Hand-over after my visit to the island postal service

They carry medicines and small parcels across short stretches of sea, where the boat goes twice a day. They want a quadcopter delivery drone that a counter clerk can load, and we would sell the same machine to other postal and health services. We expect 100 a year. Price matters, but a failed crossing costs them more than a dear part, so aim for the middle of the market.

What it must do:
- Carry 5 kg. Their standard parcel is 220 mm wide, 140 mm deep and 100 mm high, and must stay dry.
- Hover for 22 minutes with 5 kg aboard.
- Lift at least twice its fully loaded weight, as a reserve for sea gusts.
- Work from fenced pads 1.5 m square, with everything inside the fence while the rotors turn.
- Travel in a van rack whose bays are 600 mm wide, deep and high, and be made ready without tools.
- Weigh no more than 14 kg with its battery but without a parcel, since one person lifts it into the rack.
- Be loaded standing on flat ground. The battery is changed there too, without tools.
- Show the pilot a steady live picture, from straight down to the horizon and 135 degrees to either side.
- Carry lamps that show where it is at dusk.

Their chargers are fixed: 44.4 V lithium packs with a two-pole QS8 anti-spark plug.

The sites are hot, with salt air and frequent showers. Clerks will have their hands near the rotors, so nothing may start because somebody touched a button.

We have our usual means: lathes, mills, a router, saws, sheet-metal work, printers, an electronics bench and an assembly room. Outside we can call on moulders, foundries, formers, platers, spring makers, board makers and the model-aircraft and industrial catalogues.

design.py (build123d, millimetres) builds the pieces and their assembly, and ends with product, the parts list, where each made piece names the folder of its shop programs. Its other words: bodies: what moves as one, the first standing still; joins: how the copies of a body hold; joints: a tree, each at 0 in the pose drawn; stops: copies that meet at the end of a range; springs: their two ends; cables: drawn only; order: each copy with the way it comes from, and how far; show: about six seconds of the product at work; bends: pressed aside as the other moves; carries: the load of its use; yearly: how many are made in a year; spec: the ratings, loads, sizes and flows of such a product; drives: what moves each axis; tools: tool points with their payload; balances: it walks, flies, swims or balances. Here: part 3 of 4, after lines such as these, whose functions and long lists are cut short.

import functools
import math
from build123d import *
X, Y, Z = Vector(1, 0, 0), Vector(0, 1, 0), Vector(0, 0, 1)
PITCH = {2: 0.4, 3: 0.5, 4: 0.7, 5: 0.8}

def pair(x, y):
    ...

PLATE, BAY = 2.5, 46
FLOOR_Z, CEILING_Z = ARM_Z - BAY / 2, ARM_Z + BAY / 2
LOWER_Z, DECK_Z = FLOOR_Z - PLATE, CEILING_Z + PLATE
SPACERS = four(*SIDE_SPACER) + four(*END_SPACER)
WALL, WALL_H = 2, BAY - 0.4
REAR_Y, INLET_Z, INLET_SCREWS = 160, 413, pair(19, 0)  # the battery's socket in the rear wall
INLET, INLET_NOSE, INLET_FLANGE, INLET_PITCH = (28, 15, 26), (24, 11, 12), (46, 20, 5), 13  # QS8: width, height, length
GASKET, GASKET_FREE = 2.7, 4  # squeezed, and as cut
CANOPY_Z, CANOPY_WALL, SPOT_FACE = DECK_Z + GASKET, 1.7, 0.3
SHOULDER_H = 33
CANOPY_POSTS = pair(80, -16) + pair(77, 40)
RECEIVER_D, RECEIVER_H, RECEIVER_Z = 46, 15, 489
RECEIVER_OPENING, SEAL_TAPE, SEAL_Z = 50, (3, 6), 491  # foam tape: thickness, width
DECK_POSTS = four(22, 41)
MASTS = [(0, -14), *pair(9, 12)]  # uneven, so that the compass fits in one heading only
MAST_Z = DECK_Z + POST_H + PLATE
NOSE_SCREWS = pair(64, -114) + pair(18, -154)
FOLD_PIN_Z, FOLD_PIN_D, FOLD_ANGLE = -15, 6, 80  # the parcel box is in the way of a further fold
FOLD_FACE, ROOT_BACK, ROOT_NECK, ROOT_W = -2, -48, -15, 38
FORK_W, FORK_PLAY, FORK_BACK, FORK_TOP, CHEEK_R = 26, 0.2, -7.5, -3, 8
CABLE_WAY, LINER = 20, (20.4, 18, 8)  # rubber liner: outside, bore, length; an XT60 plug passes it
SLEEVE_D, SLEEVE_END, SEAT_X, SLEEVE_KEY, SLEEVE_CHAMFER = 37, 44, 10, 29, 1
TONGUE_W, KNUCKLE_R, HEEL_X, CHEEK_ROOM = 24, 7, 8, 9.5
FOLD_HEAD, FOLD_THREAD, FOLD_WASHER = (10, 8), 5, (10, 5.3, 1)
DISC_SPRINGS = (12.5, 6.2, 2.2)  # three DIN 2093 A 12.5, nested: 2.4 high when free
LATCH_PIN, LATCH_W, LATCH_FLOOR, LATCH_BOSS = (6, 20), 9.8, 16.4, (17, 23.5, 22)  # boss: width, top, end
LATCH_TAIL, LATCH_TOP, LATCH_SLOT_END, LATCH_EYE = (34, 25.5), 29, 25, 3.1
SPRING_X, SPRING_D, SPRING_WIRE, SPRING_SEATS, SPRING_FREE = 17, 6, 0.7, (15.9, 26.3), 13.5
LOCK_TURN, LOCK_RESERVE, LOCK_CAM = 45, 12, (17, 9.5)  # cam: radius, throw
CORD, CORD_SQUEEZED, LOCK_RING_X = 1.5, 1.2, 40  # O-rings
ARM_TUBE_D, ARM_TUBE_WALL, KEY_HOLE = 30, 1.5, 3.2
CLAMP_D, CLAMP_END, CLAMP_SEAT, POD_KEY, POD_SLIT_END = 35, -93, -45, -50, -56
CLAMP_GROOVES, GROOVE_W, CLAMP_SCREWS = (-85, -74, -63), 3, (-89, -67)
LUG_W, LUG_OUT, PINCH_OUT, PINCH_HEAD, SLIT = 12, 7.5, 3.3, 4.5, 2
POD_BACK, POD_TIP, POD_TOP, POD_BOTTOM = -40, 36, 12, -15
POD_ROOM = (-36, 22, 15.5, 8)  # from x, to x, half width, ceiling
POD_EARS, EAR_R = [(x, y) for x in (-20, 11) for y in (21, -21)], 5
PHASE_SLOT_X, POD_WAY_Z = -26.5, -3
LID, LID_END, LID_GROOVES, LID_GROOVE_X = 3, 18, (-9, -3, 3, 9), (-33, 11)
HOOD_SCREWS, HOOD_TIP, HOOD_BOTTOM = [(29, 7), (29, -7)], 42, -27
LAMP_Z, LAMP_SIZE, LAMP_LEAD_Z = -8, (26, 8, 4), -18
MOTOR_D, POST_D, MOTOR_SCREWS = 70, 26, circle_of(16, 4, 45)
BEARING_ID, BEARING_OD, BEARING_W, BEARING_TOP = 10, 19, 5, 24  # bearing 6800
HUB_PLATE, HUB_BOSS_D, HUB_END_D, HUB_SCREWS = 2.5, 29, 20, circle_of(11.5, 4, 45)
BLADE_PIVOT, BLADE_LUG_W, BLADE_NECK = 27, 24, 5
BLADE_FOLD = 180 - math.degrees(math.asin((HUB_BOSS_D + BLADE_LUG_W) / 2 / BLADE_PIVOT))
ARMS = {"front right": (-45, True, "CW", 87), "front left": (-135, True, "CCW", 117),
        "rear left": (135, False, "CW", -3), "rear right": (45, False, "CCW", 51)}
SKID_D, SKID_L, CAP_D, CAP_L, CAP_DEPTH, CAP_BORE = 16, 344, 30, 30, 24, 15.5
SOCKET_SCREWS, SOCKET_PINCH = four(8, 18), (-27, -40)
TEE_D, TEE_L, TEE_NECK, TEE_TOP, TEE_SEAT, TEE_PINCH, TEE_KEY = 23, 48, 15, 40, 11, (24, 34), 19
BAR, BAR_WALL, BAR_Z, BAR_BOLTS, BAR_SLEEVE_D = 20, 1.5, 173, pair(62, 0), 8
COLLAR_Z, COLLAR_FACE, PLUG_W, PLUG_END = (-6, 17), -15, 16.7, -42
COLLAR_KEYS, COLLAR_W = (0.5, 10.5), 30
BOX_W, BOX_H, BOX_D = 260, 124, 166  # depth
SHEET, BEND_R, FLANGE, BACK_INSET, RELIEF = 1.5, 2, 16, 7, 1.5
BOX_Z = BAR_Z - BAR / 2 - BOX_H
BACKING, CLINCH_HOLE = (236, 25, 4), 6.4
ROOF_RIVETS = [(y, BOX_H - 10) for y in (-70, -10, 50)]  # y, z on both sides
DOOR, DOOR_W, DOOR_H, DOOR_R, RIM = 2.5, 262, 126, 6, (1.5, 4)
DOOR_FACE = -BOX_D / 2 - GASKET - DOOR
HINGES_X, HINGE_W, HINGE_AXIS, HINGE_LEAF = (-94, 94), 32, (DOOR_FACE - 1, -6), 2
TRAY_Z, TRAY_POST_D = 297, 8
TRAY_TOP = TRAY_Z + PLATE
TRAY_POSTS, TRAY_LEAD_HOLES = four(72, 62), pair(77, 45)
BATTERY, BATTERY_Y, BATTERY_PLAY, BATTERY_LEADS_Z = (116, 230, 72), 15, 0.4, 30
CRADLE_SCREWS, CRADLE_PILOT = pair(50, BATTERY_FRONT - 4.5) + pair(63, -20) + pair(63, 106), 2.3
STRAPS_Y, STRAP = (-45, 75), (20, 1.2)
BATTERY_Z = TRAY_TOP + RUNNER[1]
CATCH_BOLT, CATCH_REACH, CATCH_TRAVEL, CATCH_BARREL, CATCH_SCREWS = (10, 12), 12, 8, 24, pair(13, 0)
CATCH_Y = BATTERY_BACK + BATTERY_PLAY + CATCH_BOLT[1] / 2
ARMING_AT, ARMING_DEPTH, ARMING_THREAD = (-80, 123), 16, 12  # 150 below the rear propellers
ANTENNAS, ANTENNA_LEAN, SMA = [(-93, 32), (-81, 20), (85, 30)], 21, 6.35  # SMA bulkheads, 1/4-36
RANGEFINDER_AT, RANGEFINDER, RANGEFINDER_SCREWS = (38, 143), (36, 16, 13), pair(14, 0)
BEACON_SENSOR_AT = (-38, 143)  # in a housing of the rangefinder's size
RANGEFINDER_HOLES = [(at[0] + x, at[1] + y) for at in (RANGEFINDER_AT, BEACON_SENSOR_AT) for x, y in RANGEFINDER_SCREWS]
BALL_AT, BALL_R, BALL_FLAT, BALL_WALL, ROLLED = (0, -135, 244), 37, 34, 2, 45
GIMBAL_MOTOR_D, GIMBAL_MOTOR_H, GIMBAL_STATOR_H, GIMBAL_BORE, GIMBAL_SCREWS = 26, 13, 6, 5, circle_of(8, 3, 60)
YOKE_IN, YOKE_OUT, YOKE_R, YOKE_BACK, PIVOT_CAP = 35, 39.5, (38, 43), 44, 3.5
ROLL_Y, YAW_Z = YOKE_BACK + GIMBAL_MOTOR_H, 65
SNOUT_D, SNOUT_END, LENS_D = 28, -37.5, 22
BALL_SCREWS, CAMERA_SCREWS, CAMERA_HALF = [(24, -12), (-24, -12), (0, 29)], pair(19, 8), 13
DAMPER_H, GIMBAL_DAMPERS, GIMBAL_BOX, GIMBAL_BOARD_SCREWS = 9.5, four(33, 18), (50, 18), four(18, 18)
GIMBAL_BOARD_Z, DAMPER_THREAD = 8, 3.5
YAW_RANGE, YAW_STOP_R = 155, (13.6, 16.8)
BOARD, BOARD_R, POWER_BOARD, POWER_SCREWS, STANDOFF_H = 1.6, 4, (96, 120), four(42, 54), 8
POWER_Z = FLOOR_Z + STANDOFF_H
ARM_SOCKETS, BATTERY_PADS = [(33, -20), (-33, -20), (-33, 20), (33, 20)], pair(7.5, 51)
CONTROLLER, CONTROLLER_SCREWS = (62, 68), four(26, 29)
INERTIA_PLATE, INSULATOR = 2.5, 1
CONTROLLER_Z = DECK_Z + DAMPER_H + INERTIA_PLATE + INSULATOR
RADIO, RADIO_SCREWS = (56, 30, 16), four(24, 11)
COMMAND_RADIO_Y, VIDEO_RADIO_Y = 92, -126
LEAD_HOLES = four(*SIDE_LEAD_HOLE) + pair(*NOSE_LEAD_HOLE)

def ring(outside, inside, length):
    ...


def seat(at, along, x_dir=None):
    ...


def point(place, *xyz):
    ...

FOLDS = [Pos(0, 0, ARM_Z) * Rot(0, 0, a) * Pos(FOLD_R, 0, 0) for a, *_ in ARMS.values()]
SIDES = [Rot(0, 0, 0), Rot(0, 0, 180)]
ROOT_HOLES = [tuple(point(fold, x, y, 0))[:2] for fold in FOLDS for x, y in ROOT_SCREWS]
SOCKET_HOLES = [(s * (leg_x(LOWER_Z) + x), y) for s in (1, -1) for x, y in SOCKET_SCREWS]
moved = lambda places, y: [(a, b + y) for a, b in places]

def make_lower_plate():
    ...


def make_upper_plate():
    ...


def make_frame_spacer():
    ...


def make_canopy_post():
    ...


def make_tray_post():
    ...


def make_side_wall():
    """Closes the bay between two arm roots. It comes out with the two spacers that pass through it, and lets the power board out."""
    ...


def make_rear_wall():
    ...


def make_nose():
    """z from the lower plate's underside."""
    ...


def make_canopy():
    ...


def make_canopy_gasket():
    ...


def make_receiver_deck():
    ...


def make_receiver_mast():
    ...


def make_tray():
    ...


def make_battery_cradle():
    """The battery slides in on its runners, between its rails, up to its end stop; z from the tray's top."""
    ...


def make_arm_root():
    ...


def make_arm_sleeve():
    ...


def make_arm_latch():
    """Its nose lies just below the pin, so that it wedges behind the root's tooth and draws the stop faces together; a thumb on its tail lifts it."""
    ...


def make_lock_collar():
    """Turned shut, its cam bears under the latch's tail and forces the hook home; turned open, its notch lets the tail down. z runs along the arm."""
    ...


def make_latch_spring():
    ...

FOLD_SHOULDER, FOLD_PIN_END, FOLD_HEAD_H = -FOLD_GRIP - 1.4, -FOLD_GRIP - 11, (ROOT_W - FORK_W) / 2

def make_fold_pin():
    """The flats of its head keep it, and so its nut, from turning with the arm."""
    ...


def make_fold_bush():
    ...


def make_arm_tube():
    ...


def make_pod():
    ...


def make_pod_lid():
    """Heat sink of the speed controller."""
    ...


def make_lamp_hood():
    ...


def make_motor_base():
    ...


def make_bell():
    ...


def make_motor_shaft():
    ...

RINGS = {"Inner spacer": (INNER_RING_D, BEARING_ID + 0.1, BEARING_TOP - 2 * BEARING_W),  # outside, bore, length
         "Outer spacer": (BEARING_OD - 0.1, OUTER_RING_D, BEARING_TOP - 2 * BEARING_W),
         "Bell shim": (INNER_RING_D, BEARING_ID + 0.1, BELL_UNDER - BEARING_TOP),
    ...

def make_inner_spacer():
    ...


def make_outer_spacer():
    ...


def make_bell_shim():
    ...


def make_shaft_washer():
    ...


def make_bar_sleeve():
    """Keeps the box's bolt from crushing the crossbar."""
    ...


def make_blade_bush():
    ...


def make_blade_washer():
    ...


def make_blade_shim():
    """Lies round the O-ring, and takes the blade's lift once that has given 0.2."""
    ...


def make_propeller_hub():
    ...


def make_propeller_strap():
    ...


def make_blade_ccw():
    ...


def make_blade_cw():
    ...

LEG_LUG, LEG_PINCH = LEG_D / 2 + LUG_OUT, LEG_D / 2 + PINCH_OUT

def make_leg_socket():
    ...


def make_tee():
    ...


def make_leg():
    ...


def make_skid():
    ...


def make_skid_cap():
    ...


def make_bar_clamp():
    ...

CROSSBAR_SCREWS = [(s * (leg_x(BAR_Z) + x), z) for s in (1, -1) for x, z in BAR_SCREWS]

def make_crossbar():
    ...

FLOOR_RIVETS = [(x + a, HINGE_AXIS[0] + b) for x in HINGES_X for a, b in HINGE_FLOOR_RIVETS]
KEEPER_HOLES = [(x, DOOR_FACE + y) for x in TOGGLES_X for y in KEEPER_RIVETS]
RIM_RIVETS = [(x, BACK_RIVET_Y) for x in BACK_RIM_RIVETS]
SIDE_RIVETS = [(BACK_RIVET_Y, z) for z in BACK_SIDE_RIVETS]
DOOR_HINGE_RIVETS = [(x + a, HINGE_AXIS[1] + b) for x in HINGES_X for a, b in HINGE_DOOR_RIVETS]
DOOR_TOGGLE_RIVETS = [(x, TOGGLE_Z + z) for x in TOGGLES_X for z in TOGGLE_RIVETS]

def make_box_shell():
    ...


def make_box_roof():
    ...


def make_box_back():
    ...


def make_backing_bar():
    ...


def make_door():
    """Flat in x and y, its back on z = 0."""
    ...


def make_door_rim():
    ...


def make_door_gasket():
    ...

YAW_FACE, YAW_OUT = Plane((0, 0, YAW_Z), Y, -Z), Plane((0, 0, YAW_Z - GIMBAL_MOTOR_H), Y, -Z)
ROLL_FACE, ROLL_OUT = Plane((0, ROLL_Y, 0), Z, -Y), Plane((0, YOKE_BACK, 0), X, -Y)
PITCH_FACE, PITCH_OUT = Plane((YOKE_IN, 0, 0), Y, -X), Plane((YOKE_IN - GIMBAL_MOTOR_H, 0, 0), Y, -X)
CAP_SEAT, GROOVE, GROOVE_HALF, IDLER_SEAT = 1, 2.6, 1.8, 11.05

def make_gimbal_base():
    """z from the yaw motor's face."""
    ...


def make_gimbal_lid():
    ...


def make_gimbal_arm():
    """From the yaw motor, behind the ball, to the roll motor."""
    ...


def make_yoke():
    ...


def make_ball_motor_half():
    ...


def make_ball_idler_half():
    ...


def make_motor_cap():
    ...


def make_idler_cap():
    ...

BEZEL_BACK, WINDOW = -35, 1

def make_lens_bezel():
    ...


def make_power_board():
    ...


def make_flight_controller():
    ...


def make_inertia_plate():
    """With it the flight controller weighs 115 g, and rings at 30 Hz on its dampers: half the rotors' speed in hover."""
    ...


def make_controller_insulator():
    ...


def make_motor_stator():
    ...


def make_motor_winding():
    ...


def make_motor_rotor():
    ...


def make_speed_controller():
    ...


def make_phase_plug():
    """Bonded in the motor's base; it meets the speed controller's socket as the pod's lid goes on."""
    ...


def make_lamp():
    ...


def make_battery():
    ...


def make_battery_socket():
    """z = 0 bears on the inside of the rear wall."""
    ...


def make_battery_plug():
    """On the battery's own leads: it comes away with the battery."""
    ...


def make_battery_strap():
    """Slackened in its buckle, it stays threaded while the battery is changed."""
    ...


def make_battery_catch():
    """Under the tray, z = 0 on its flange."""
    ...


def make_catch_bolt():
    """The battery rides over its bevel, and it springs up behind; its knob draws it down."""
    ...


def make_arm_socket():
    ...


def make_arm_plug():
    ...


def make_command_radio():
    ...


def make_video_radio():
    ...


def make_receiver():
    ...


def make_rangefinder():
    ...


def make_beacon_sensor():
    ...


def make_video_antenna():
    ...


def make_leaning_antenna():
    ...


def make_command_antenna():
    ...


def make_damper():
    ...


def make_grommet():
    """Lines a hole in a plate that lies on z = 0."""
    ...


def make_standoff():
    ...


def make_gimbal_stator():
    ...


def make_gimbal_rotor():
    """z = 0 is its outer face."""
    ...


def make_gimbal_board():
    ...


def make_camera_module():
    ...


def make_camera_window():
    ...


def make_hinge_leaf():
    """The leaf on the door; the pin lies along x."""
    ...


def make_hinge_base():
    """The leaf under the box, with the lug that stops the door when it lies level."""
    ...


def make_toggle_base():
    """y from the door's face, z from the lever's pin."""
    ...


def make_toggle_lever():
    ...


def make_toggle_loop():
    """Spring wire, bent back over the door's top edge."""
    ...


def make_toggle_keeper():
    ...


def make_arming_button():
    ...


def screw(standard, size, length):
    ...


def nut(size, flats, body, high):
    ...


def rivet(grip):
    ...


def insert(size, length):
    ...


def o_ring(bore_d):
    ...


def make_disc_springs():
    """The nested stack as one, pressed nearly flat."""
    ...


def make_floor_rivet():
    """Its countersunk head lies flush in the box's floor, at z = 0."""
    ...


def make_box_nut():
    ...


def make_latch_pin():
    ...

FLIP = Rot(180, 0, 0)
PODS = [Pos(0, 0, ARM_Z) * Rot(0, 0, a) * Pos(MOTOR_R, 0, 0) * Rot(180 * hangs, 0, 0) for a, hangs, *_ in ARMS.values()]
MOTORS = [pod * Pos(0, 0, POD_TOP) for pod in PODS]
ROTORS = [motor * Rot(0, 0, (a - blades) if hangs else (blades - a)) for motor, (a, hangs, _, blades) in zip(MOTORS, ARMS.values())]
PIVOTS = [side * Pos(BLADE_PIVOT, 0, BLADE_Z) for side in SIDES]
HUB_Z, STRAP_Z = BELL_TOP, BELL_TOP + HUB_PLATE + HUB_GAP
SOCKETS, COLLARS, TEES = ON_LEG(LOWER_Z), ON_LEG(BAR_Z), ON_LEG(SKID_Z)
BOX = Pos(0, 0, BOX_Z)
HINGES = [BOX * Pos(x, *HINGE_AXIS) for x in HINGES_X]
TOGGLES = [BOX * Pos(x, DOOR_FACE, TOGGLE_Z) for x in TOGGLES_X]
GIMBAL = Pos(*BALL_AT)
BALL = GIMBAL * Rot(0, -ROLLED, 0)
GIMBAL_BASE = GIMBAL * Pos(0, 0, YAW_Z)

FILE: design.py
GIMBAL_FIXED = [GIMBAL * YAW_FACE.location, GIMBAL * ROLL_FACE.location, BALL * PITCH_FACE.location]
GIMBAL_MOVING = [GIMBAL * YAW_OUT.location, BALL * ROLL_OUT.location, BALL * PITCH_OUT.location]
CAPS = [BALL * seat((YOKE_OUT, 0, 0), X, Y), BALL * seat((-YOKE_OUT, 0, 0), -X, Y)]
INLET_FACE, CATCH = seat((0, REAR_Y - WALL, INLET_Z), Y, X), Pos(0, CATCH_Y, TRAY_Z)
COMMAND_RADIO, VIDEO_RADIO = Pos(0, COMMAND_RADIO_Y, DECK_Z), Pos(0, VIDEO_RADIO_Y, LOWER_Z) * FLIP
ALONG_ARM = seat((0, 0, 0), X, Y)
ON_FOLD_PIN = lambda out: seat((0, -ROOT_W / 2 - out, FOLD_PIN_Z), -Y)
OUTLETS = [Pos(x, y, POWER_Z + BOARD) * Rot(0, 0, 180 * (x < 0)) for x, y in ARM_SOCKETS]


def each(frames, *places):
    return [frame * place for frame in frames for place in places]


def upright(places, z):
    return [Pos(x, y, z) for x, y in places]


def hanging(places, z):
    return [Pos(x, y, z) * FLIP for x, y in places]


def blades(hand):
    return [rotor * pivot * Rot(180 * hangs, 0, 0) for rotor, (_, hangs, its, _) in zip(ROTORS, ARMS.values()) if its == hand for pivot in PIVOTS]


def side_rivets(places):
    return [BOX * seat((s * BOX_W / 2, y, z), X * s) for s in (1, -1) for y, z in places]


AT = {
    "Lower plate": [Pos(0, 0, LOWER_Z)], "Upper plate": [Pos(0, 0, CEILING_Z)],
    "Frame spacer": upright(SPACERS, FLOOR_Z), "Lower spacer screw": hanging(SPACERS, LOWER_Z), "Upper spacer screw": upright(SPACERS, DECK_Z),
    "Side wall": each(SIDES, Pos(0, 0, FLOOR_Z)), "Rear wall": [Pos(0, 0, FLOOR_Z)],
    "Battery socket": [INLET_FACE], "Battery socket screw": each([INLET_FACE], *upright(INLET_SCREWS, WALL)), "Battery plug": [INLET_FACE],
    "Nose": [Pos(0, 0, LOWER_Z)], "Nose insert": upright(NOSE_SCREWS, LOWER_Z), "Nose screw": upright(NOSE_SCREWS, FLOOR_Z),
    "Canopy": [Pos(0, 0, CANOPY_Z)], "Canopy gasket": [Pos(0, 0, DECK_Z)],
    "Canopy post": upright(CANOPY_POSTS + DECK_POSTS, DECK_Z), "Post screw": hanging(CANOPY_POSTS + DECK_POSTS, CEILING_Z),
    "Canopy screw": upright(CANOPY_POSTS, CANOPY_Z + SHOULDER_H - SPOT_FACE), "Deck screw": upright(DECK_POSTS, MAST_Z),
    "Receiver deck": [Pos(0, 0, MAST_Z - PLATE)], "Receiver mast": upright(MASTS, MAST_Z), "Receiver": [Pos(0, 0, RECEIVER_Z)],
    "Receiver seal": [Pos(0, 0, SEAL_Z)], "Mast screw": hanging(MASTS, MAST_Z - PLATE),
    "Power board": [Pos(0, 0, POWER_Z)], "Standoff": upright(POWER_SCREWS, FLOOR_Z),
    "Standoff screw": hanging(POWER_SCREWS, LOWER_Z), "Power board screw": upright(POWER_SCREWS, POWER_Z + BOARD),
    "Grommet": upright(LEAD_HOLES, LOWER_Z) + upright(TRAY_LEAD_HOLES, TRAY_Z),
    "Arm socket": OUTLETS, "Arm plug": OUTLETS,
    "Flight controller": [Pos(0, 0, CONTROLLER_Z)], "Controller screw": upright(CONTROLLER_SCREWS, CONTROLLER_Z + BOARD),
    "Inertia plate": [Pos(0, 0, DECK_Z + DAMPER_H)], "Controller insulator": [Pos(0, 0, CONTROLLER_Z - INSULATOR)],
    "Controller damper": upright(CONTROLLER_SCREWS, DECK_Z), "Damper": upright(moved(GIMBAL_DAMPERS, BALL_AT[1]), TRAY_TOP),
    "Damper screw": hanging(CONTROLLER_SCREWS, CEILING_Z) + hanging(moved(GIMBAL_DAMPERS, BALL_AT[1]), TRAY_Z),
    "Command radio": [COMMAND_RADIO], "Video radio": [VIDEO_RADIO],
    "Radio screw": hanging(moved(RADIO_SCREWS, COMMAND_RADIO_Y), CEILING_Z) + upright(moved(RADIO_SCREWS, VIDEO_RADIO_Y), FLOOR_Z),

    "Tray": [Pos(0, 0, TRAY_Z)], "Tray post": upright(TRAY_POSTS, TRAY_TOP),
    "Tray screw": upright(TRAY_POSTS, FLOOR_Z) + hanging(TRAY_POSTS, TRAY_Z),
    "Battery cradle": [Pos(0, 0, TRAY_TOP)], "Cradle screw": hanging(CRADLE_SCREWS, TRAY_Z),
    "Battery catch": [CATCH], "Catch bolt": [CATCH], "Catch screw": each([CATCH], *upright(CATCH_SCREWS, PLATE)),
    "Battery": [Pos(0, BATTERY_Y, BATTERY_Z)], "Battery strap": [Pos(0, y, TRAY_Z) for y in STRAPS_Y],
    "Arming button": upright([ARMING_AT], TRAY_TOP), "Button nut": hanging([ARMING_AT], TRAY_Z),
    "Video antenna": upright(ANTENNAS[:1], TRAY_Z), "Command antenna": upright(ANTENNAS[1:2], TRAY_Z),
    "Leaning antenna": upright(ANTENNAS[2:], TRAY_Z), "Antenna nut": upright(ANTENNAS, TRAY_TOP),
    "Beacon sensor": upright([BEACON_SENSOR_AT], TRAY_Z),
    "Rangefinder": upright([RANGEFINDER_AT], TRAY_Z), "Rangefinder screw": upright(RANGEFINDER_HOLES, TRAY_TOP),

    "Arm root": FOLDS, "Lower root screw": hanging(ROOT_HOLES, LOWER_Z), "Upper root screw": upright(ROOT_HOLES, DECK_Z),
    "Arm sleeve": FOLDS, "Arm latch": FOLDS,
    "Fold bush": each(FOLDS, *[seat((0, s * TONGUE_W / 2, FOLD_PIN_Z), -Y * s) for s in (1, -1)]),
    "Fold pin": each(FOLDS, seat((0, FORK_W / 2, FOLD_PIN_Z), Y, X)), "Disc springs": each(FOLDS, ON_FOLD_PIN(0)),
    "Fold washer": each(FOLDS, ON_FOLD_PIN(DISC_SPRINGS[2])), "Fold nut": each(FOLDS, ON_FOLD_PIN(DISC_SPRINGS[2] + FOLD_WASHER[2])),
    "Lock collar": each(FOLDS, ALONG_ARM), "Collar O-ring": each(FOLDS, ALONG_ARM * Pos(0, 0, LOCK_RING_X)),
    "Latch pin": each(FOLDS, seat((LATCH_PIN[0], 8, LATCH_PIN[1]), -Y)), "Latch spring": each(FOLDS, Pos(SPRING_X, 0, SPRING_SEATS[0])),
    "Cable liner": [place for fold, pod in zip(FOLDS, PODS) for place in (fold * seat((FORK_BACK - 0.2, 0, 0), -X), fold * seat((SEAT_X - 0.5, 0, 0), -X),
                                                                          pod * seat((CLAMP_SEAT + 0.5, 0, POD_WAY_Z), X))],
    "Arm tube": each(FOLDS, Pos(SEAT_X, 0, 0)), "Sleeve key": each(FOLDS, seat((SLEEVE_KEY, SLEEVE_D / 2 - SPOT_FACE, 0), Y)),

    "Pod": PODS, "Pod key": each(PODS, seat((POD_KEY, 0, 1 - ARM_TUBE_D / 2 - LUG_OUT), -Z)),
    "Pod clamp screw": each(PODS, *[seat((x, PINCH_HEAD, -ARM_TUBE_D / 2 - PINCH_OUT), Y) for x in CLAMP_SCREWS]),
    "Pod lid": each(PODS, Pos(0, 0, POD_BOTTOM - LID)), "Speed controller": each(PODS, Pos(0, 0, POD_BOTTOM)),
    "Lid screw": each(PODS, *hanging(POD_EARS + HOOD_SCREWS, POD_BOTTOM - LID)),
    "Lamp hood": PODS, "Lamp": each(PODS, seat((HOOD_TIP - LAMP_SIZE[2], 0, LAMP_Z), X, Z)),
    "Motor screw": each(PODS, *hanging(MOTOR_SCREWS, POD_ROOM[3])),
    "Motor base": MOTORS, "Motor stator": MOTORS, "Motor winding": MOTORS, "Phase plug": MOTORS,
    "Bearing outer ring": each(MOTORS, Pos(0, 0, BEARING_TOP - BEARING_W), Pos()), "Outer spacer": each(MOTORS, Pos(0, 0, BEARING_W)),
    "Bearing inner ring": each(ROTORS, Pos(0, 0, BEARING_TOP - BEARING_W), Pos()), "Inner spacer": each(ROTORS, Pos(0, 0, BEARING_W)),
    "Bell": ROTORS, "Motor rotor": ROTORS, "Motor shaft": ROTORS, "Bell shim": each(ROTORS, Pos(0, 0, BEARING_TOP)),
    "Shaft washer": each(ROTORS, FLIP), "Shaft screw": each(ROTORS, *hanging([(0, 0)], -RINGS["Shaft washer"][2])),
    "Propeller hub": each(ROTORS, Pos(0, 0, HUB_Z)), "Propeller strap": each(ROTORS, Pos(0, 0, STRAP_Z)),
    "Hub screw": each(ROTORS, *upright(HUB_SCREWS, STRAP_Z + HUB_PLATE)),
    "Blade bolt": each(ROTORS, *hanging(pair(BLADE_PIVOT, 0), HUB_Z)), "Blade nut": each(ROTORS, *upright(pair(BLADE_PIVOT, 0), STRAP_Z + HUB_PLATE)),
    "Blade bush": each(ROTORS, *upright(pair(BLADE_PIVOT, 0), HUB_Z + HUB_PLATE)),
    "Blade washer": each(ROTORS, *upright(pair(BLADE_PIVOT, 0), HUB_Z + HUB_PLATE)),
    "Blade shim": each(ROTORS, *upright(pair(BLADE_PIVOT, 0), STRAP_Z - CORD_SQUEEZED)),
    "Blade O-ring": each(ROTORS, *upright(pair(BLADE_PIVOT, 0), STRAP_Z - CORD_SQUEEZED / 2)),
    "Blade CW": blades("CW"), "Blade CCW": blades("CCW"),

    "Leg socket": SOCKETS, "Socket screw": upright(SOCKET_HOLES, FLOOR_Z), "Tee": TEES, "Bar clamp": COLLARS,
    "Leg": each(TEES, seat((0, 0, TEE_SEAT), -X, Z)), "Skid": each(TEES, seat((0, -SKID_L / 2, 0), Z, Y)),
    "Skid key": each(TEES, seat((-TEE_D / 2, TEE_KEY, 0), -X)),
    "Skid cap": each(TEES, *[seat((0, s * (SKID_L / 2 - CAP_DEPTH), 0), Y * s) for s in (1, -1)]),
    "Socket clamp screw": each(SOCKETS, *[seat((-LEG_PINCH, PINCH_HEAD, z), Y) for z in SOCKET_PINCH]),
    "Tee clamp screw": each(TEES, *[seat((-LEG_PINCH, PINCH_HEAD, z), Y) for z in TEE_PINCH]),
    "Bar clamp screw": each(COLLARS, seat((LEG_PINCH, PINCH_HEAD, sum(COLLAR_Z) / 2), Y)),
    "Bar clamp key": each(COLLARS, *[seat((0, s * COLLAR_W / 2, z), Y * s) for s in (1, -1) for z in COLLAR_KEYS]),
    "Crossbar": [Pos(0, 0, BAR_Z)], "Crossbar screw": [seat((x, -BAR / 2, BAR_Z + z), -Y) for x, z in CROSSBAR_SCREWS],

    "Box shell": [BOX], "Box roof": [BOX], "Box back": [BOX], "Backing bar": [BOX * Pos(0, 0, BOX_H - SHEET - BACKING[2])],
    "Bar sleeve": upright(BAR_BOLTS, BAR_Z - BAR / 2 + BAR_WALL), "Box bolt": upright(BAR_BOLTS, BAR_Z + BAR / 2), "Box nut": hanging(BAR_BOLTS, BOX_Z + BOX_H - SHEET - BACKING[2]),
    "Box rivet": side_rivets(ROOF_RIVETS + SIDE_RIVETS) + hanging(RIM_RIVETS, BOX_Z) + upright(RIM_RIVETS, BOX_Z + BOX_H) + upright(KEEPER_HOLES, BOX_Z + BOX_H + SHEET),
    "Door": [BOX * seat((0, DOOR_FACE + DOOR, BOX_H / 2), -Y, X)], "Door rim": [BOX * seat((0, DOOR_FACE + RIM[1] / 2, BOX_H / 2), -Y, X)],
    "Door gasket": [BOX * seat((0, DOOR_FACE + DOOR + GASKET_FREE, BOX_H / 2), -Y, X)],
    "Hinge leaf": HINGES, "Hinge base": HINGES, "Floor rivet": upright(FLOOR_RIVETS, BOX_Z + SHEET),
    "Hinge rivet": [BOX * seat((x, DOOR_FACE - HINGE_LEAF, z), -Y) for x, z in DOOR_HINGE_RIVETS],
    "Toggle base": TOGGLES, "Toggle lever": TOGGLES, "Toggle loop": TOGGLES, "Toggle keeper": TOGGLES,
    "Toggle rivet": [BOX * seat((x, DOOR_FACE - 1, z), -Y) for x, z in DOOR_TOGGLE_RIVETS],

    "Gimbal base": [GIMBAL_BASE], "Gimbal base screw": each([GIMBAL_BASE], *upright(GIMBAL_DAMPERS, 3)),
    "Gimbal board": [GIMBAL_BASE * Pos(0, 0, GIMBAL_BOARD_Z)], "Gimbal lid": [GIMBAL_BASE * Pos(0, 0, GIMBAL_BOX[1])],
    "Gimbal lid screw": each([GIMBAL_BASE], *upright(GIMBAL_BOARD_SCREWS, GIMBAL_BOX[1] + WALL)),
    "Gimbal stator": GIMBAL_FIXED, "Gimbal rotor": GIMBAL_MOVING, "Gimbal arm": [GIMBAL], "Yoke": [BALL],
    "Short motor screw": each(GIMBAL_FIXED[:1], *hanging(GIMBAL_SCREWS, -WALL)) + each(GIMBAL_MOVING[2:], *upright(GIMBAL_SCREWS, WALL)),
    "Arm motor screw": each(GIMBAL_MOVING[:2], *upright(GIMBAL_SCREWS, 3)) + each(GIMBAL_FIXED[1:2], *hanging(GIMBAL_SCREWS, -3)),
    "Motor cap": CAPS[:1], "Motor cap screw": each(CAPS[:1], *upright(GIMBAL_SCREWS, CAP_SEAT)),
    "Idler cap": CAPS[1:], "Idler cap screw": each(CAPS[1:], *upright(GIMBAL_SCREWS, CAP_SEAT)),
    "Yoke insert": each(CAPS[1:], *upright(GIMBAL_SCREWS, 0)),
    "Idler inner ring": [BALL * seat((-BALL_FLAT, 0, 0), X)], "Idler outer ring": [BALL * seat((-BALL_FLAT, 0, 0), X)],
    "Ball motor half": [BALL], "Ball idler half": [BALL], "Camera module": [BALL],
    "Ball half screw": [BALL * seat((-3, y, z), -X) for y, z in BALL_SCREWS],
    "Camera screw": [BALL * seat((CAMERA_HALF - 2, y, z), -X) for y, z in CAMERA_SCREWS],
    "Lens bezel": [BALL * Pos(0, 0, BEZEL_BACK) * FLIP], "Camera window": [BALL * Pos(0, 0, SNOUT_END) * FLIP],
}


# Standard screws: standard, size, length. Those in metal are set with thread locker; only the shaft screw's is listed as a join
SCREWS = {
    **dict.fromkeys(["Lower spacer screw", "Upper spacer screw", "Post screw", "Deck screw", "Radio screw", "Rangefinder screw", "Lower root screw",
                     "Upper root screw", "Lid screw", "Canopy screw", "Crossbar screw", "Controller screw", "Catch screw"], ("ISO7380", 3, 8)),
    **dict.fromkeys(["Nose screw", "Battery socket screw", "Standoff screw", "Gimbal base screw", "Bar clamp key"], ("ISO7380", 3, 6)),
    **dict.fromkeys(["Power board screw", "Damper screw"], ("ISO7380", 3, 5)),
    **dict.fromkeys(["Pod clamp screw", "Socket clamp screw", "Tee clamp screw", "Bar clamp screw"], ("ISO4762", 3, 12)),
    **dict.fromkeys(["Tray screw", "Socket screw", "Motor screw"], ("ISO4762", 4, 10)),
    "Sleeve key": ("ISO4762", 3, 5), "Skid key": ("ISO4026", 3, 5), "Pod key": ("ISO4026", 3, 8),
    "Mast screw": ("ISO4762", 3, 30), "Shaft screw": ("ISO7380", 4, 8), "Hub screw": ("ISO7380", 3, 20), "Blade bolt": ("ISO7380", 4, 22),
    "Box bolt": ("ISO7380", 5, 30), "Short motor screw": ("ISO4762", 2, 5), "Arm motor screw": ("ISO4762", 2, 6), "Motor cap screw": ("ISO4762", 2, 8),
    "Gimbal lid screw": ("TAPPING", 2.2, 19), "Idler cap screw": ("ISO4762", 2, 4), "Ball half screw": ("TAPPING", 2.2, 9.5),
    "Camera screw": ("TAPPING", 2.2, 6.5), "Cradle screw": ("TAPPING", 2.9, 9.5),
}
RIVETS = {"Box rivet": 2 * SHEET, "Hinge rivet": DOOR + HINGE_LEAF, "Toggle rivet": DOOR + 1}


def copies(name, piece=None):
    piece = piece or (screw(*SCREWS[name]) if name in SCREWS else rivet(RIVETS[name]))
    return [place * piece for place in AT[name]]


if __name__ == "__main__":
    assembly = Compound(children=[
        *copies("Lower plate", make_lower_plate()),  # Lower plate
        *copies("Upper plate", make_upper_plate()),  # Upper plate
        *copies("Frame spacer", make_frame_spacer()),  # Frame spacer
        *copies("Lower spacer screw"),  # Lower spacer screw
        *copies("Upper spacer screw"),  # Upper spacer screw
        *copies("Side wall", make_side_wall()),  # Side wall
        *copies("Rear wall", make_rear_wall()),  # Rear wall
        *copies("Battery socket", make_battery_socket()),  # Battery socket
        *copies("Battery socket screw"),  # Battery socket screw
        *copies("Arming button", make_arming_button()),  # Arming button
        *copies("Button nut", nut(ARMING_THREAD, 15, 2, 2.2)),  # Button nut
        *copies("Nose", make_nose()),  # Nose
        *copies("Nose insert", insert(3, 4)),  # Nose insert
        *copies("Nose screw"),  # Nose screw
        *copies("Canopy", make_canopy()),  # Canopy
        *copies("Canopy gasket", make_canopy_gasket()),  # Canopy gasket
        *copies("Canopy post", make_canopy_post()),  # Canopy post
        *copies("Post screw"),  # Post screw
        *copies("Canopy screw"),  # Canopy screw
        *copies("Deck screw"),  # Deck screw
        *copies("Receiver deck", make_receiver_deck()),  # Receiver deck
        *copies("Receiver mast", make_receiver_mast()),  # Receiver mast
        *copies("Receiver", make_receiver()),  # Receiver
        *copies("Receiver seal", ring(RECEIVER_D + 2 * SEAL_TAPE[0], RECEIVER_D, SEAL_TAPE[1])),  # Receiver seal
        *copies("Mast screw"),  # Mast screw
        *copies("Power board", make_power_board()),  # Power board
        *copies("Standoff", make_standoff()),  # Standoff
        *copies("Standoff screw"),  # Standoff screw
        *copies("Power board screw"),  # Power board screw
        *copies("Grommet", make_grommet()),  # Grommet
        *copies("Arm socket", make_arm_socket()),  # Arm socket
        *copies("Arm plug", make_arm_plug()),  # Arm plug
        *copies("Flight controller", make_flight_controller()),  # Flight controller
        *copies("Controller insulator", make_controller_insulator()),  # Controller insulator
        *copies("Inertia plate", make_inertia_plate()),  # Inertia plate
        *copies("Controller damper", make_damper()),  # Controller damper
        *copies("Controller screw"),  # Controller screw
        *copies("Damper", make_damper()),  # Damper
        *copies("Damper screw"),  # Damper screw
        *copies("Command radio", make_command_radio()),  # Command radio
        *copies("Video radio", make_video_radio()),  # Video radio
        *copies("Radio screw"),  # Radio screw
        *copies("Tray", make_tray()),  # Tray
        *copies("Tray post", make_tray_post()),  # Tray post
        *copies("Tray screw"),  # Tray screw
        *copies("Battery cradle", make_battery_cradle()),  # Battery cradle
        *copies("Cradle screw"),  # Cradle screw

        *copies("Battery catch", make_battery_catch()),  # Battery catch
        *copies("Catch bolt", make_catch_bolt()),  # Catch bolt
        *copies("Catch screw"),  # Catch screw
        *copies("Battery", make_battery()),  # Battery
        *copies("Battery strap", make_battery_strap()),  # Battery strap
        *copies("Battery plug", make_battery_plug()),  # Battery plug
        *copies("Video antenna", make_video_antenna()),  # Video antenna
        *copies("Command antenna", make_command_antenna()),  # Command antenna
        *copies("Leaning antenna", make_leaning_antenna()),  # Leaning antenna
        *copies("Antenna nut", nut(SMA, 8, 1.8, 2)),  # Antenna nut
        *copies("Beacon sensor", make_beacon_sensor()),  # Beacon sensor
        *copies("Rangefinder", make_rangefinder()),  # Rangefinder
        *copies("Rangefinder screw"),  # Rangefinder screw
        *copies("Arm root", make_arm_root()),  # Arm root
        *copies("Lower root screw"),  # Lower root screw
        *copies("Upper root screw"),  # Upper root screw
        *copies("Arm sleeve", make_arm_sleeve()),  # Arm sleeve
        *copies("Arm latch", make_arm_latch()),  # Arm latch
        *copies("Fold bush", make_fold_bush()),  # Fold bush
        *copies("Fold pin", make_fold_pin()),  # Fold pin
        *copies("Disc springs", make_disc_springs()),  # Disc springs
        *copies("Fold washer", ring(*FOLD_WASHER)),  # Fold washer
        *copies("Fold nut", nut(FOLD_THREAD, 8, 4.7, 6.2)),  # Fold nut
        *copies("Lock collar", make_lock_collar()),  # Lock collar
        *copies("Collar O-ring", o_ring(SLEEVE_D)),  # Collar O-ring
        *copies("Latch pin", make_latch_pin()),  # Latch pin
        *copies("Latch spring", make_latch_spring()),  # Latch spring
        *copies("Cable liner", ring(*LINER)),  # Cable liner
        *copies("Arm tube", make_arm_tube()),  # Arm tube
        *copies("Sleeve key"),  # Sleeve key
        *copies("Pod", make_pod()),  # Pod
        *copies("Pod key"),  # Pod key
        *copies("Pod clamp screw"),  # Pod clamp screw
        *copies("Pod lid", make_pod_lid()),  # Pod lid
        *copies("Speed controller", make_speed_controller()),  # Speed controller
        *copies("Lid screw"),  # Lid screw
        *copies("Lamp hood", make_lamp_hood()),  # Lamp hood
        *copies("Lamp", make_lamp()),  # Lamp
        *copies("Motor screw"),  # Motor screw
        *copies("Motor base", make_motor_base()),  # Motor base
        *copies("Motor stator", make_motor_stator()),  # Motor stator
        *copies("Motor winding", make_motor_winding()),  # Motor winding
        *copies("Phase plug", make_phase_plug()),  # Phase plug
        *copies("Bearing outer ring", ring(BEARING_OD, 13.4, BEARING_W)),  # Bearing outer ring
        *copies("Outer spacer", make_outer_spacer()),  # Outer spacer
        *copies("Bearing inner ring", ring(12.9, BEARING_ID, BEARING_W)),  # Bearing inner ring
        *copies("Inner spacer", make_inner_spacer()),  # Inner spacer
        *copies("Bell", make_bell()),  # Bell
        *copies("Motor rotor", make_motor_rotor()),  # Motor rotor
        *copies("Motor shaft", make_motor_shaft()),  # Motor shaft
        *copies("Bell shim", make_bell_shim()),  # Bell shim
        *copies("Shaft washer", make_shaft_washer()),  # Shaft washer
        *copies("Shaft screw"),  # Shaft screw
        *copies("Propeller hub", make_propeller_hub()),  # Propeller hub
        *copies("Propeller strap", make_propeller_strap()),  # Propeller strap
        *copies("Hub screw"),  # Hub screw
        *copies("Blade bolt"),  # Blade bolt
        *copies("Blade nut", nut(4, 7, 3.2, 5)),  # Blade nut
        *copies("Blade bush", make_blade_bush()),  # Blade bush
        *copies("Blade washer", make_blade_washer()),  # Blade washer
        *copies("Blade shim", make_blade_shim()),  # Blade shim
        *copies("Blade O-ring", o_ring(11)),  # Blade O-ring
        *copies("Blade CW", make_blade_cw()),  # Blade CW
        *copies("Blade CCW", make_blade_ccw()),  # Blade CCW
        *copies("Leg socket", make_leg_socket()),  # Leg socket
        *copies("Socket screw"),  # Socket screw
        *copies("Tee", make_tee()),  # Tee
        *copies("Bar clamp", make_bar_clamp()),  # Bar clamp
        *copies("Leg", make_leg()),  # Leg
        *copies("Skid", make_skid()),  # Skid
        *copies("Skid key"),  # Skid key
        *copies("Skid cap", make_skid_cap()),  # Skid cap
        *copies("Socket clamp screw"),  # Socket clamp screw
        *copies("Tee clamp screw"),  # Tee clamp screw
        *copies("Bar clamp screw"),  # Bar clamp screw
        *copies("Bar clamp key"),  # Bar clamp key
        *copies("Crossbar", make_crossbar()),  # Crossbar
        *copies("Crossbar screw"),  # Crossbar screw
        *copies("Box shell", make_box_shell()),  # Box shell
        *copies("Box roof", make_box_roof()),  # Box roof
        *copies("Box back", make_box_back()),  # Box back
        *copies("Backing bar", make_backing_bar()),  # Backing bar
        *copies("Bar sleeve", make_bar_sleeve()),  # Bar sleeve
        *copies("Box bolt"),  # Box bolt
        *copies("Box nut", make_box_nut()),  # Box nut
        *copies("Box rivet"),  # Box rivet
        *copies("Door", make_door()),  # Door
        *copies("Door rim", make_door_rim()),  # Door rim
        *copies("Door gasket", make_door_gasket()),  # Door gasket
        *copies("Hinge leaf", make_hinge_leaf()),  # Hinge leaf
        *copies("Hinge base", make_hinge_base()),  # Hinge base
        *copies("Floor rivet", make_floor_rivet()),  # Floor rivet
        *copies("Hinge rivet"),  # Hinge rivet
        *copies("Toggle base", make_toggle_base()),  # Toggle base
        *copies("Toggle lever", make_toggle_lever()),  # Toggle lever
        *copies("Toggle loop", make_toggle_loop()),  # Toggle loop
        *copies("Toggle keeper", make_toggle_keeper()),  # Toggle keeper
        *copies("Toggle rivet"),  # Toggle rivet
        *copies("Gimbal base", make_gimbal_base()),  # Gimbal base
        *copies("Gimbal base screw"),  # Gimbal base screw
        *copies("Gimbal board", make_gimbal_board()),  # Gimbal board
        *copies("Gimbal lid", make_gimbal_lid()),  # Gimbal lid
        *copies("Gimbal lid screw"),  # Gimbal lid screw
        *copies("Gimbal stator", make_gimbal_stator()),  # Gimbal stator
        *copies("Gimbal rotor", make_gimbal_rotor()),  # Gimbal rotor
        *copies("Gimbal arm", make_gimbal_arm()),  # Gimbal arm
        *copies("Yoke", make_yoke()),  # Yoke
        *copies("Short motor screw"),  # Short motor screw
        *copies("Arm motor screw"),  # Arm motor screw
        *copies("Motor cap", make_motor_cap()),  # Motor cap
        *copies("Motor cap screw"),  # Motor cap screw
        *copies("Idler cap", make_idler_cap()),  # Idler cap
        *copies("Idler cap screw"),  # Idler cap screw
        *copies("Yoke insert", insert(2, 3)),  # Yoke insert
        *copies("Idler inner ring", ring(6.9, 5, 5)),  # Idler inner ring
        *copies("Idler outer ring", ring(11, 7.3, 5)),  # Idler outer ring
        *copies("Ball motor half", make_ball_motor_half()),  # Ball motor half
        *copies("Ball idler half", make_ball_idler_half()),  # Ball idler half
        *copies("Camera module", make_camera_module()),  # Camera module
        *copies("Ball half screw"),  # Ball half screw
        *copies("Camera screw"),  # Camera screw
        *copies("Lens bezel", make_lens_bezel()),  # Lens bezel
        *copies("Camera window", make_camera_window()),  # Camera window
    ])


# ---------------------------------------------------------------- the product

def every(*names):
    return [f"{name}-{k + 1}" for name in names for k in range(len(AT[name]))]


def share(k, parts, *names):
    """The copies that belong to the k-th of so many arms, legs or latches."""
    return [copy for name in names for copy in every(name)[k * len(AT[name]) // parts:(k + 1) * len(AT[name]) // parts]]


def xyz(place, *at):
    return [round(v, 3) for v in point(place, *at)]


def way(place, direction):
    return [round(v, 6) for v in point(place, *direction) - place.position]


def put(names, direction, travel=40, place=Pos()):
    return {"put": [names] if isinstance(names, str) else names, "from": way(place, direction), "travel": travel}


def group(name, first, *steps):
    return {"group": name, "steps": [{"put": [first] if isinstance(first, str) else first}, *steps]}


def threads(places, size, z_from, z_to):
    return [{"male": False, "d": size, "pitch": PITCH[size], "from": [x, y, z_from], "to": [x, y, z_to]} for x, y in places]


ANODISED, BLACK, CARBON, BRIGHT, WHITE = "#1d1f22 anodised", "#1d1f22 paint", "#26292d plastic", "aluminium", "white paint"
LAMINATE = "phenolic laminate"
MADE = [
    (LAMINATE, CARBON, ["Lower plate", "Upper plate", "Tray", "Receiver deck", "Arm tube"]),
    ("FR4", CARBON, ["Leg"]),  # glass-epoxy tube
    ("aluminium 6061-T6", ANODISED, ["Frame spacer", "Canopy post", "Tray post", "Receiver mast", "Arm root", "Arm sleeve", "Arm latch", "Pod", "Pod lid", "Motor base",
                                  "Bell", "Propeller hub", "Propeller strap", "Leg socket", "Tee", "Skid", "Motor cap", "Idler cap", "Lens bezel"]),
    ("aluminium 6061-T6", BRIGHT, ["Bar clamp", "Crossbar", "Bar sleeve", "Backing bar"]),
    ("aluminium 5052-H32", WHITE, ["Box shell", "Box roof", "Box back", "Door"]),
    ("aluminium 5052-H32", BRIGHT, ["Door rim"]),
    ("stainless steel 316", "stainless steel", ["Fold pin", "Motor shaft", "Inner spacer", "Outer spacer", "Bell shim", "Shaft washer", "Blade bush"]),
    ("stainless steel 304", "stainless steel", ["Latch spring"]),
    ("phosphor bronze", "bronze", ["Fold bush"]),
    ("PA12", "#1d1f22 plastic", ["Nose", "Battery cradle", "Lock collar", "Side wall", "Rear wall", "Lamp hood", "Gimbal base", "Gimbal lid", "Gimbal arm", "Yoke", "Ball motor half", "Ball idler half"]),
    ("PA6-GF30", "#30373f plastic", ["Blade CW", "Blade CCW"]),
    ("ASA", "white plastic", ["Canopy"]),
    ("acetal (POM)", "black plastic", ["Blade washer", "Blade shim"]),
    ("brass C260", "brass", ["Inertia plate"]),
    ("PC", "black plastic", ["Controller insulator"]),
    ("rubber EPDM", "black rubber", ["Skid cap"]),
    ("foam", "black rubber", ["Canopy gasket", "Door gasket"]),
    ("FR4", "green plastic", ["Power board", "Flight controller"]),
]
OUTRUNNER = "frameless outrunner motor 6215, 24 slots 28 poles, 150 rpm/V, 44 V, 22 A rated, 41 A peak"
GIMBAL_MOTOR = "hollow-shaft gimbal motor 2206 with bearings and magnetic encoder, 12 V 3 W"
TOGGLE, HINGE = "stainless corner toggle latch 65 x 23 with spring loop and keeper", "stainless flap hinge 32 wide with 90 degree stop"
SPRING_LATCH = "flanged spring latch with bevelled 10 x 12 bolt and pull knob, 8 stroke, 8 N"
DAMPER_THREADS = threads([(0, 0)], 3, 0, DAMPER_THREAD) + threads([(0, 0)], 3, DAMPER_H, DAMPER_H - DAMPER_THREAD)
STUD = [{"male": True, "d": SMA, "pitch": 0.706, "from": [0, 0, 0], "to": [0, 0, 8]}]
BOUGHT = {  # name: what is ordered, finish, material, grams, threads
    "Motor stator": (OUTRUNNER, "steel", "electrical steel", 150), "Motor winding": (OUTRUNNER, "copper", "copper", 75), "Motor rotor": (OUTRUNNER, BLACK, "steel", 82),
    "Speed controller": ("bare coated field-oriented speed controller board 12S 60 A, with current and speed limits, telemetry, lamp output and MR60 socket", "#1c4d2e plastic", "FR4", 45),
    "Phase plug": ("MR60 three-pole plug, 30 A, 60 A peak", "yellow plastic", "PA6", 4),
    "Lamp": ("sealed LED position lamp 12 V 1 W", "white plastic", "PC", 3),
    "Battery": ("lithium battery 12S 44.4 V 22 Ah 10C with 200 A fuse, protection, thermistor, handle and 8 AWG leads", "#2b2e33 plastic", "plastic", 4400),
    "Battery plug": ("two-pole anti-spark plug QS8, 110 A, 180 A peak", "black plastic", "PA6", 22),
    "Battery socket": ("two-pole flanged socket QS8, 110 A, 180 A peak", "black plastic", "PA6", 24, threads(INLET_SCREWS, 3, 0, -INLET_FLANGE[2])),
    "Battery strap": ("hook-and-loop cinch strap 20 x 550 with buckle", "black fabric", "fabric", 13),
    "Battery catch": (SPRING_LATCH, BLACK, "aluminium", 18, threads(CATCH_SCREWS, 3, 0, -7)), "Catch bolt": (SPRING_LATCH, "stainless steel", "stainless steel", 22),
    "Arm socket": ("XT60PW-F board socket, 30 A, 60 A peak", "yellow plastic", "PA6", 5), "Arm plug": ("XT60 cable plug, 30 A, 60 A peak", "yellow plastic", "PA6", 5),
    "Command radio": ("command and telemetry radio 12 V 4 W", BLACK, "aluminium", 55, threads(RADIO_SCREWS, 3, 0, 7)),
    "Video radio": ("video link radio 12 V 6 W", BLACK, "aluminium", 60, threads(RADIO_SCREWS, 3, 0, 7)),
    "Receiver": ("satellite receiver with compass 3.7 to 5.2 V 0.5 W", "white plastic", "ABS", 32, threads(MASTS, 3, 0, 8)),
    "Arming button": ("sealed momentary push button M12 with gold contacts and 3 V LED ring", "red plastic", "PA6", 4, [{"male": True, "d": ARMING_THREAD, "pitch": 0.75, "from": [0, 0, 0], "to": [0, 0, -12]}]),
    "Button nut": ("panel nut M12 x 0.75", "brass", "brass", 1.5, [{"male": False, "d": ARMING_THREAD, "pitch": 0.75, "from": [0, 0, 0], "to": [0, 0, 2.2]}]),
    "Rangefinder": ("laser rangefinder with two bus ports 3.7 to 5.2 V 0.4 W", "black plastic", "ABS", 8, threads(RANGEFINDER_SCREWS, 3, 0, -7)),
    "Beacon sensor": ("infrared beacon sensor with bus port 3.7 to 5.2 V 0.3 W", "black plastic", "ABS", 8, threads(RANGEFINDER_SCREWS, 3, 0, -7)),
    "Video antenna": ("SMA bulkhead antenna 2.4 GHz, straight", "#3c3f3c plastic", "ABS", 22, STUD),
    "Leaning antenna": ("SMA bulkhead antenna 2.4 GHz, knuckle set at 21 degrees", "#3c3f3c plastic", "ABS", 22, STUD),
    "Command antenna": ("SMA bulkhead antenna 915 MHz", "black plastic", "ABS", 12, STUD),
    "Antenna nut": ("SMA nut 1/4-36", "brass", "brass", 0.4, [{"male": False, "d": SMA, "pitch": 0.706, "from": [0, 0, 0], "to": [0, 0, 2]}]),
    "Damper": ("silicone gel mount 9 x 9.5, M3 both ends, 1.8 N/mm", "black rubber", "silicone", 1.5, DAMPER_THREADS),  # the camera rings at 25 Hz
    "Controller damper": ("silicone gel mount 9 x 9.5, M3 both ends, 1 N/mm", "blue rubber", "silicone", 1.5, DAMPER_THREADS),
    "Disc springs": ("three disc springs DIN 2093 A 12.5, nested, 2.4 high when free", "stainless steel", "stainless spring steel 301", 1.5),
    "Floor rivet": ("countersunk solid rivet DIN 661 3 x 8", "aluminium", "aluminium", 0.2),
    "Cable liner": ("rubber sleeve grommet 20 x 18 x 8", "black rubber", "rubber", 0.7),
    "Grommet": ("open rubber grommet 11 for a 14 hole in 2.5 plate", "black rubber", "rubber", 0.7),
    "Receiver seal": ("self-adhesive closed-cell foam tape 6 x 3", "white rubber", "foam", 0.3),
    "Standoff": ("hexagon spacer M3 x 8, tapped through", "brass", "brass", 1.3, threads([(0, 0)], 3, 0, STANDOFF_H)),
    "Gimbal stator": (GIMBAL_MOTOR, BLACK, "aluminium", 16, threads(GIMBAL_SCREWS, 2, 0, 4)),
    "Gimbal rotor": (GIMBAL_MOTOR, BLACK, "aluminium", 12, threads(GIMBAL_SCREWS, 2, 0, -4)),
    "Gimbal board": ("three-axis gimbal controller 12 V 1 W", "green plastic", "FR4", 10),
    "Camera module": ("HD camera module with lens and inertial sensor 12 V 2 W", "black plastic", "aluminium", 55),
    "Camera window": ("coated glass window 26 x 1", "clear", "glass", 1.3),
    "Hinge leaf": (HINGE, "stainless steel", "stainless steel", 21), "Hinge base": (HINGE, "stainless steel", "stainless steel", 19),
    "Toggle base": (TOGGLE, "stainless steel", "stainless steel", 4.5), "Toggle lever": (TOGGLE, "stainless steel", "stainless steel", 11),
    "Toggle loop": (TOGGLE, "stainless steel", "stainless spring steel 301", 3), "Toggle keeper": (TOGGLE, "stainless steel", "stainless steel", 6),
}
STANDARD = {"Bearing inner ring": "BEARING 6800", "Bearing outer ring": "BEARING 6800", "Idler inner ring": "BEARING 685", "Idler outer ring": "BEARING 685",
            "Fold washer": "ISO7089 M5", "Fold nut": "ISO7040 M5", "Latch pin": "ISO2338 3x16", "Blade nut": "ISO10511 M4", "Box nut": "CLINCH M5",
            "Nose insert": "INSERT M3x4", "Yoke insert": "INSERT M2x3", "Collar O-ring": "ORING 37x1.5", "Blade O-ring": "ORING 11x1.5",
            **{name: f"{standard} {'' if standard == 'TAPPING' else 'M'}{size}x{length}" for name, (standard, size, length) in SCREWS.items()},
            **{name: f"RIVET 3x{grip:g}" for name, grip in RIVETS.items()}}
pieces = {name: {"folder": name.lower().replace(" ", "_"), "material": material, "finish": finish} for material, finish, names in MADE for name in names}
pieces |= {name: dict(zip(("bought", "finish", "material", "grams", "threads"), facts)) for name, facts in BOUGHT.items()}
pieces |= {name: {"bought": what} for name, what in STANDARD.items()}
pieces["Toggle loop"]["flexible"] = pieces["Floor rivet"]["set"] = True
pieces["Fold pin"]["threads"] = [{"male": True, "d": FOLD_THREAD, "pitch": PITCH[FOLD_THREAD], "from": [0, 0, FOLD_SHOULDER - 1.3], "to": [0, 0, FOLD_PIN_END]}]
pieces["Hinge rivet"]["finish"] = BRIGHT
for name in ("Crossbar screw", "Box bolt", "Canopy screw", "Bar clamp screw", "Bar clamp key", "Fold washer", "Fold nut", "Mast screw", "Deck screw"):  # none magnetic near the compass
    pieces[name]["finish"] = "stainless steel"

bodies, packed = {"frame": ["Lower plate-1"]}, {}
joints, joins, stops, springs, drives, arm_steps, propeller_steps = [], [], [], [], [], [], []


def hinge(name, on, place, at, axis, copies, span=None, **more):
    bodies[name] = copies
    joints.append({"name": name, "type": "hinge", "on": on, "moves": name, "at": xyz(place, *at), "axis": way(place, axis), **({"range": span} if span else {}), **more})


# Arms, rotors and blades
TAIL = (LATCH_TAIL[0] - LATCH_PIN[0], LATCH_TAIL[1] - LATCH_PIN[1])
LATCH_LIFT = round(math.degrees(math.atan2(TAIL[1], TAIL[0]) + math.asin((LATCH_PIN[1] - SLEEVE_D / 2) / math.hypot(*TAIL))), 1)
for k, (corner, (arm_angle, hangs, hand, blade_angle)) in enumerate(ARMS.items()):
    fold, pod, rotor = FOLDS[k], PODS[k], ROTORS[k]
    own = lambda *names: share(k, 4, *names)
    one = lambda name, n=0: own(name)[n]
    arm, latch, lock, spin = (f"{corner} {joint}" for joint in ("arm", "latch", "lock", "rotor"))
    its_blades = share(k // 2, 2, f"Blade {hand}")
    sense = 1 if hangs == (hand == "CW") else -1
    across = sense * ((90 + (blade_angle - arm_angle) * (1 if hangs else -1)) % 360)  # turns the hub across the arm, so that both blades lie along it
    stowed = {lock: LOCK_TURN, latch: LATCH_LIFT, spin: across, f"{corner} blade 1": 90, f"{corner} blade 2": -90}
    packed |= stowed
    hinge(arm, "frame", fold, (0, 0, FOLD_PIN_Z), Y,
          own("Arm sleeve", "Fold bush", "Latch pin", "Latch spring", "Arm tube", "Sleeve key", "Pod", "Pod key", "Pod clamp screw", "Pod lid", "Speed controller",
              "Lid screw", "Lamp hood", "Lamp", "Motor screw", "Motor base", "Motor stator", "Motor winding", "Phase plug", "Bearing outer ring", "Outer spacer") + own("Cable liner")[1:],
          [0, FOLD_ANGLE], after=stowed, holds_by=[one("Fold bush", 1), one("Arm root")])
    hinge(latch, arm, fold, (LATCH_PIN[0], 0, LATCH_PIN[1]), Y, own("Arm latch"), [0, LATCH_LIFT], after={lock: LOCK_TURN})
    hinge(lock, arm, fold, (LOCK_RING_X, 0, 0), -X, own("Lock collar", "Collar O-ring"), [0, LOCK_TURN], holds_by=[one("Collar O-ring"), one("Arm sleeve")])
    hinge(spin, arm, rotor, (0, 0, BEARING_TOP / 2), Z * sense,
          own("Motor shaft", "Bell", "Motor rotor", "Bell shim", "Bearing inner ring", "Inner spacer", "Shaft washer", "Shaft screw", "Propeller hub",
              "Propeller strap", "Hub screw", "Blade bolt", "Blade nut", "Blade bush", "Blade washer", "Blade shim", "Blade O-ring"))
    for n, pivot in enumerate(PIVOTS):
        hinge(f"{corner} blade {n + 1}", spin, rotor * pivot, (0, 0, 0), Z, [its_blades[n]], [-round(BLADE_FOLD, 1), round(BLADE_FOLD, 1)],
              holds_by=[one("Blade O-ring", n), its_blades[n]])
    stops += [{"joint": arm, "at": at, "between": [one("Arm sleeve"), one("Arm root")]} for at in (0, FOLD_ANGLE)]
    stops += [{"joint": joint, "at": at, "between": [one(a), one(b)]} for joint, at, a, b in [
        (latch, 0, "Arm latch", "Arm root"), (latch, LATCH_LIFT, "Arm latch", "Arm sleeve"), (lock, 0, "Lock collar", "Arm latch"), (lock, LOCK_TURN, "Lock collar", "Sleeve key")]]
    springs.append({"copy": one("Latch spring"), "from": [arm, xyz(fold, SPRING_X, 0, SPRING_SEATS[0])], "to": [latch, xyz(fold, SPRING_X, 0, SPRING_SEATS[1])]})
    # 150 rpm/V is 0.064 N m/A: 22 A rated, 41 A peak. The propeller takes 1.2 N m at 3,650 rpm to hover with 5 kg, and 2.6 at 5,400 rpm, where it lifts 95 N
    drives.append({"joint": spin, "by": [one("Motor stator"), one("Motor rotor")], "rated": 1.4, "peak": 2.6, "speed": 32400, "brake": False})
    joins += [[one(a), one(b), how] for a, b, how in [
        ("Arm tube", "Arm sleeve", "glue"), ("Pod", "Arm tube", "clamp"), ("Latch pin", "Arm sleeve", "press"), ("Speed controller", "Pod lid", "glue"),
        ("Lamp", "Lamp hood", "glue"), ("Motor stator", "Motor base", "glue"), ("Motor rotor", "Bell", "glue"), ("Motor shaft", "Bell", "press"),
        ("Phase plug", "Motor base", "glue"), ("Shaft screw", "Motor shaft", "glue"),
        ("Phase plug", "Speed controller", "press"), ("Arm plug", "Arm socket", "press")]]  # a plug holds by its sprung contacts
    joins += [[bush, one("Arm sleeve"), "press"] for bush in own("Fold bush")] + [[one("Arm socket"), "Power board-1", "solder"]]
    joins += [[liner, one(way_in), "press"] for liner, way_in in zip(own("Cable liner"), ("Arm root", "Arm sleeve", "Pod"))]
    joins += [[race, one("Motor base"), "press"] for race in own("Bearing outer ring")]

    bearing = lambda n: [one("Bearing outer ring", n), one("Bearing inner ring", n)]
    arm_steps += [
        group(f"{corner} bell", one("Bell"), put(one("Motor rotor"), -Z, 25, rotor), put(one("Motor shaft"), Z, 40, rotor), put(one("Bell shim"), -Z, 30, rotor)),
        group(f"{corner} motor", one("Motor base"), put(bearing(0), -Z, 30, pod), put(own("Outer spacer", "Inner spacer"), -Z, 25, pod), put(bearing(1), -Z, 10, pod),
              put(own("Motor stator", "Motor winding"), Z, 25, pod), put(one("Phase plug"), -Z, 10, pod), put(f"@{corner} bell", Z, 40, pod),
              put(one("Shaft washer"), -Z, 10, pod), put(one("Shaft screw"), -Z, 15, pod)),
        group(f"{corner} lid", one("Pod lid"), put(one("Speed controller"), Z, 20, pod)),
        group(lock, one("Lock collar"), put(one("Collar O-ring"), X, 10, fold)),
        group(f"{corner} sleeve", one("Arm sleeve"), put(one("Cable liner", 1), X, 50, fold), put(f"@{lock}", X, 30, fold)),
        group(arm, one("Pod"), put(one("Cable liner", 2), -X, 60, pod), put(f"@{corner} motor", Z, 30, pod), put(own("Motor screw"), -Z, 40, pod), put(f"@{corner} lid", -Z, 25, pod),
              put(one("Lamp hood"), -Z, 35, pod), put(one("Lamp"), X, 10, pod), put(own("Lid screw"), -Z, 25, pod),
              put(one("Arm tube"), -X, 60, pod), put(own("Pod key"), -Z, 15, pod), put(own("Pod clamp screw"), Y, 30, pod),
              put(f"@{corner} sleeve", -X, 45, fold),
              put([one("Sleeve key"), one("Fold bush")], Y, 20, fold), put(one("Fold bush", 1), -Y, 20, fold)),
        put(one("Cable liner"), X, 25, fold), put(f"@{arm}", X, 30, fold), put(one("Fold pin"), Y, 55, fold),
        *[put(one(name), -Y, 15, fold) for name in ("Disc springs", "Fold washer", "Fold nut")],
        put(one("Latch spring"), Z, 12, fold), put(one("Arm latch"), Z, 15, fold), put(one("Latch pin"), Y, 30, fold)]
    propeller_steps += [
        group(f"{corner} propeller", one("Propeller hub"), put(own("Blade bolt"), -Z, 20, rotor), put(own("Blade bush"), Z, 20, rotor),
              put(own("Blade washer"), Z, 20, rotor), put(its_blades, Z, 25, rotor), put(own("Blade shim"), Z, 20, rotor),
              put(own("Blade O-ring"), Z, 15, rotor), put(one("Propeller strap"), Z, 15, rotor), put(own("Blade nut"), Z, 12, rotor)),
        put(f"@{corner} propeller", Z, 20, rotor), put(own("Hub screw"), Z, 25, rotor)]

# Camera: 0 is its parked pose, rolled to one end with the lens down
short, long = every("Short motor screw"), every("Arm motor screw")
hinge("camera yaw", "frame", GIMBAL, (0, 0, YAW_Z - GIMBAL_STATOR_H), Z, ["Gimbal arm-1", "Gimbal rotor-1", "Gimbal stator-2", *long[:3], *long[6:]], [-YAW_RANGE, YAW_RANGE])
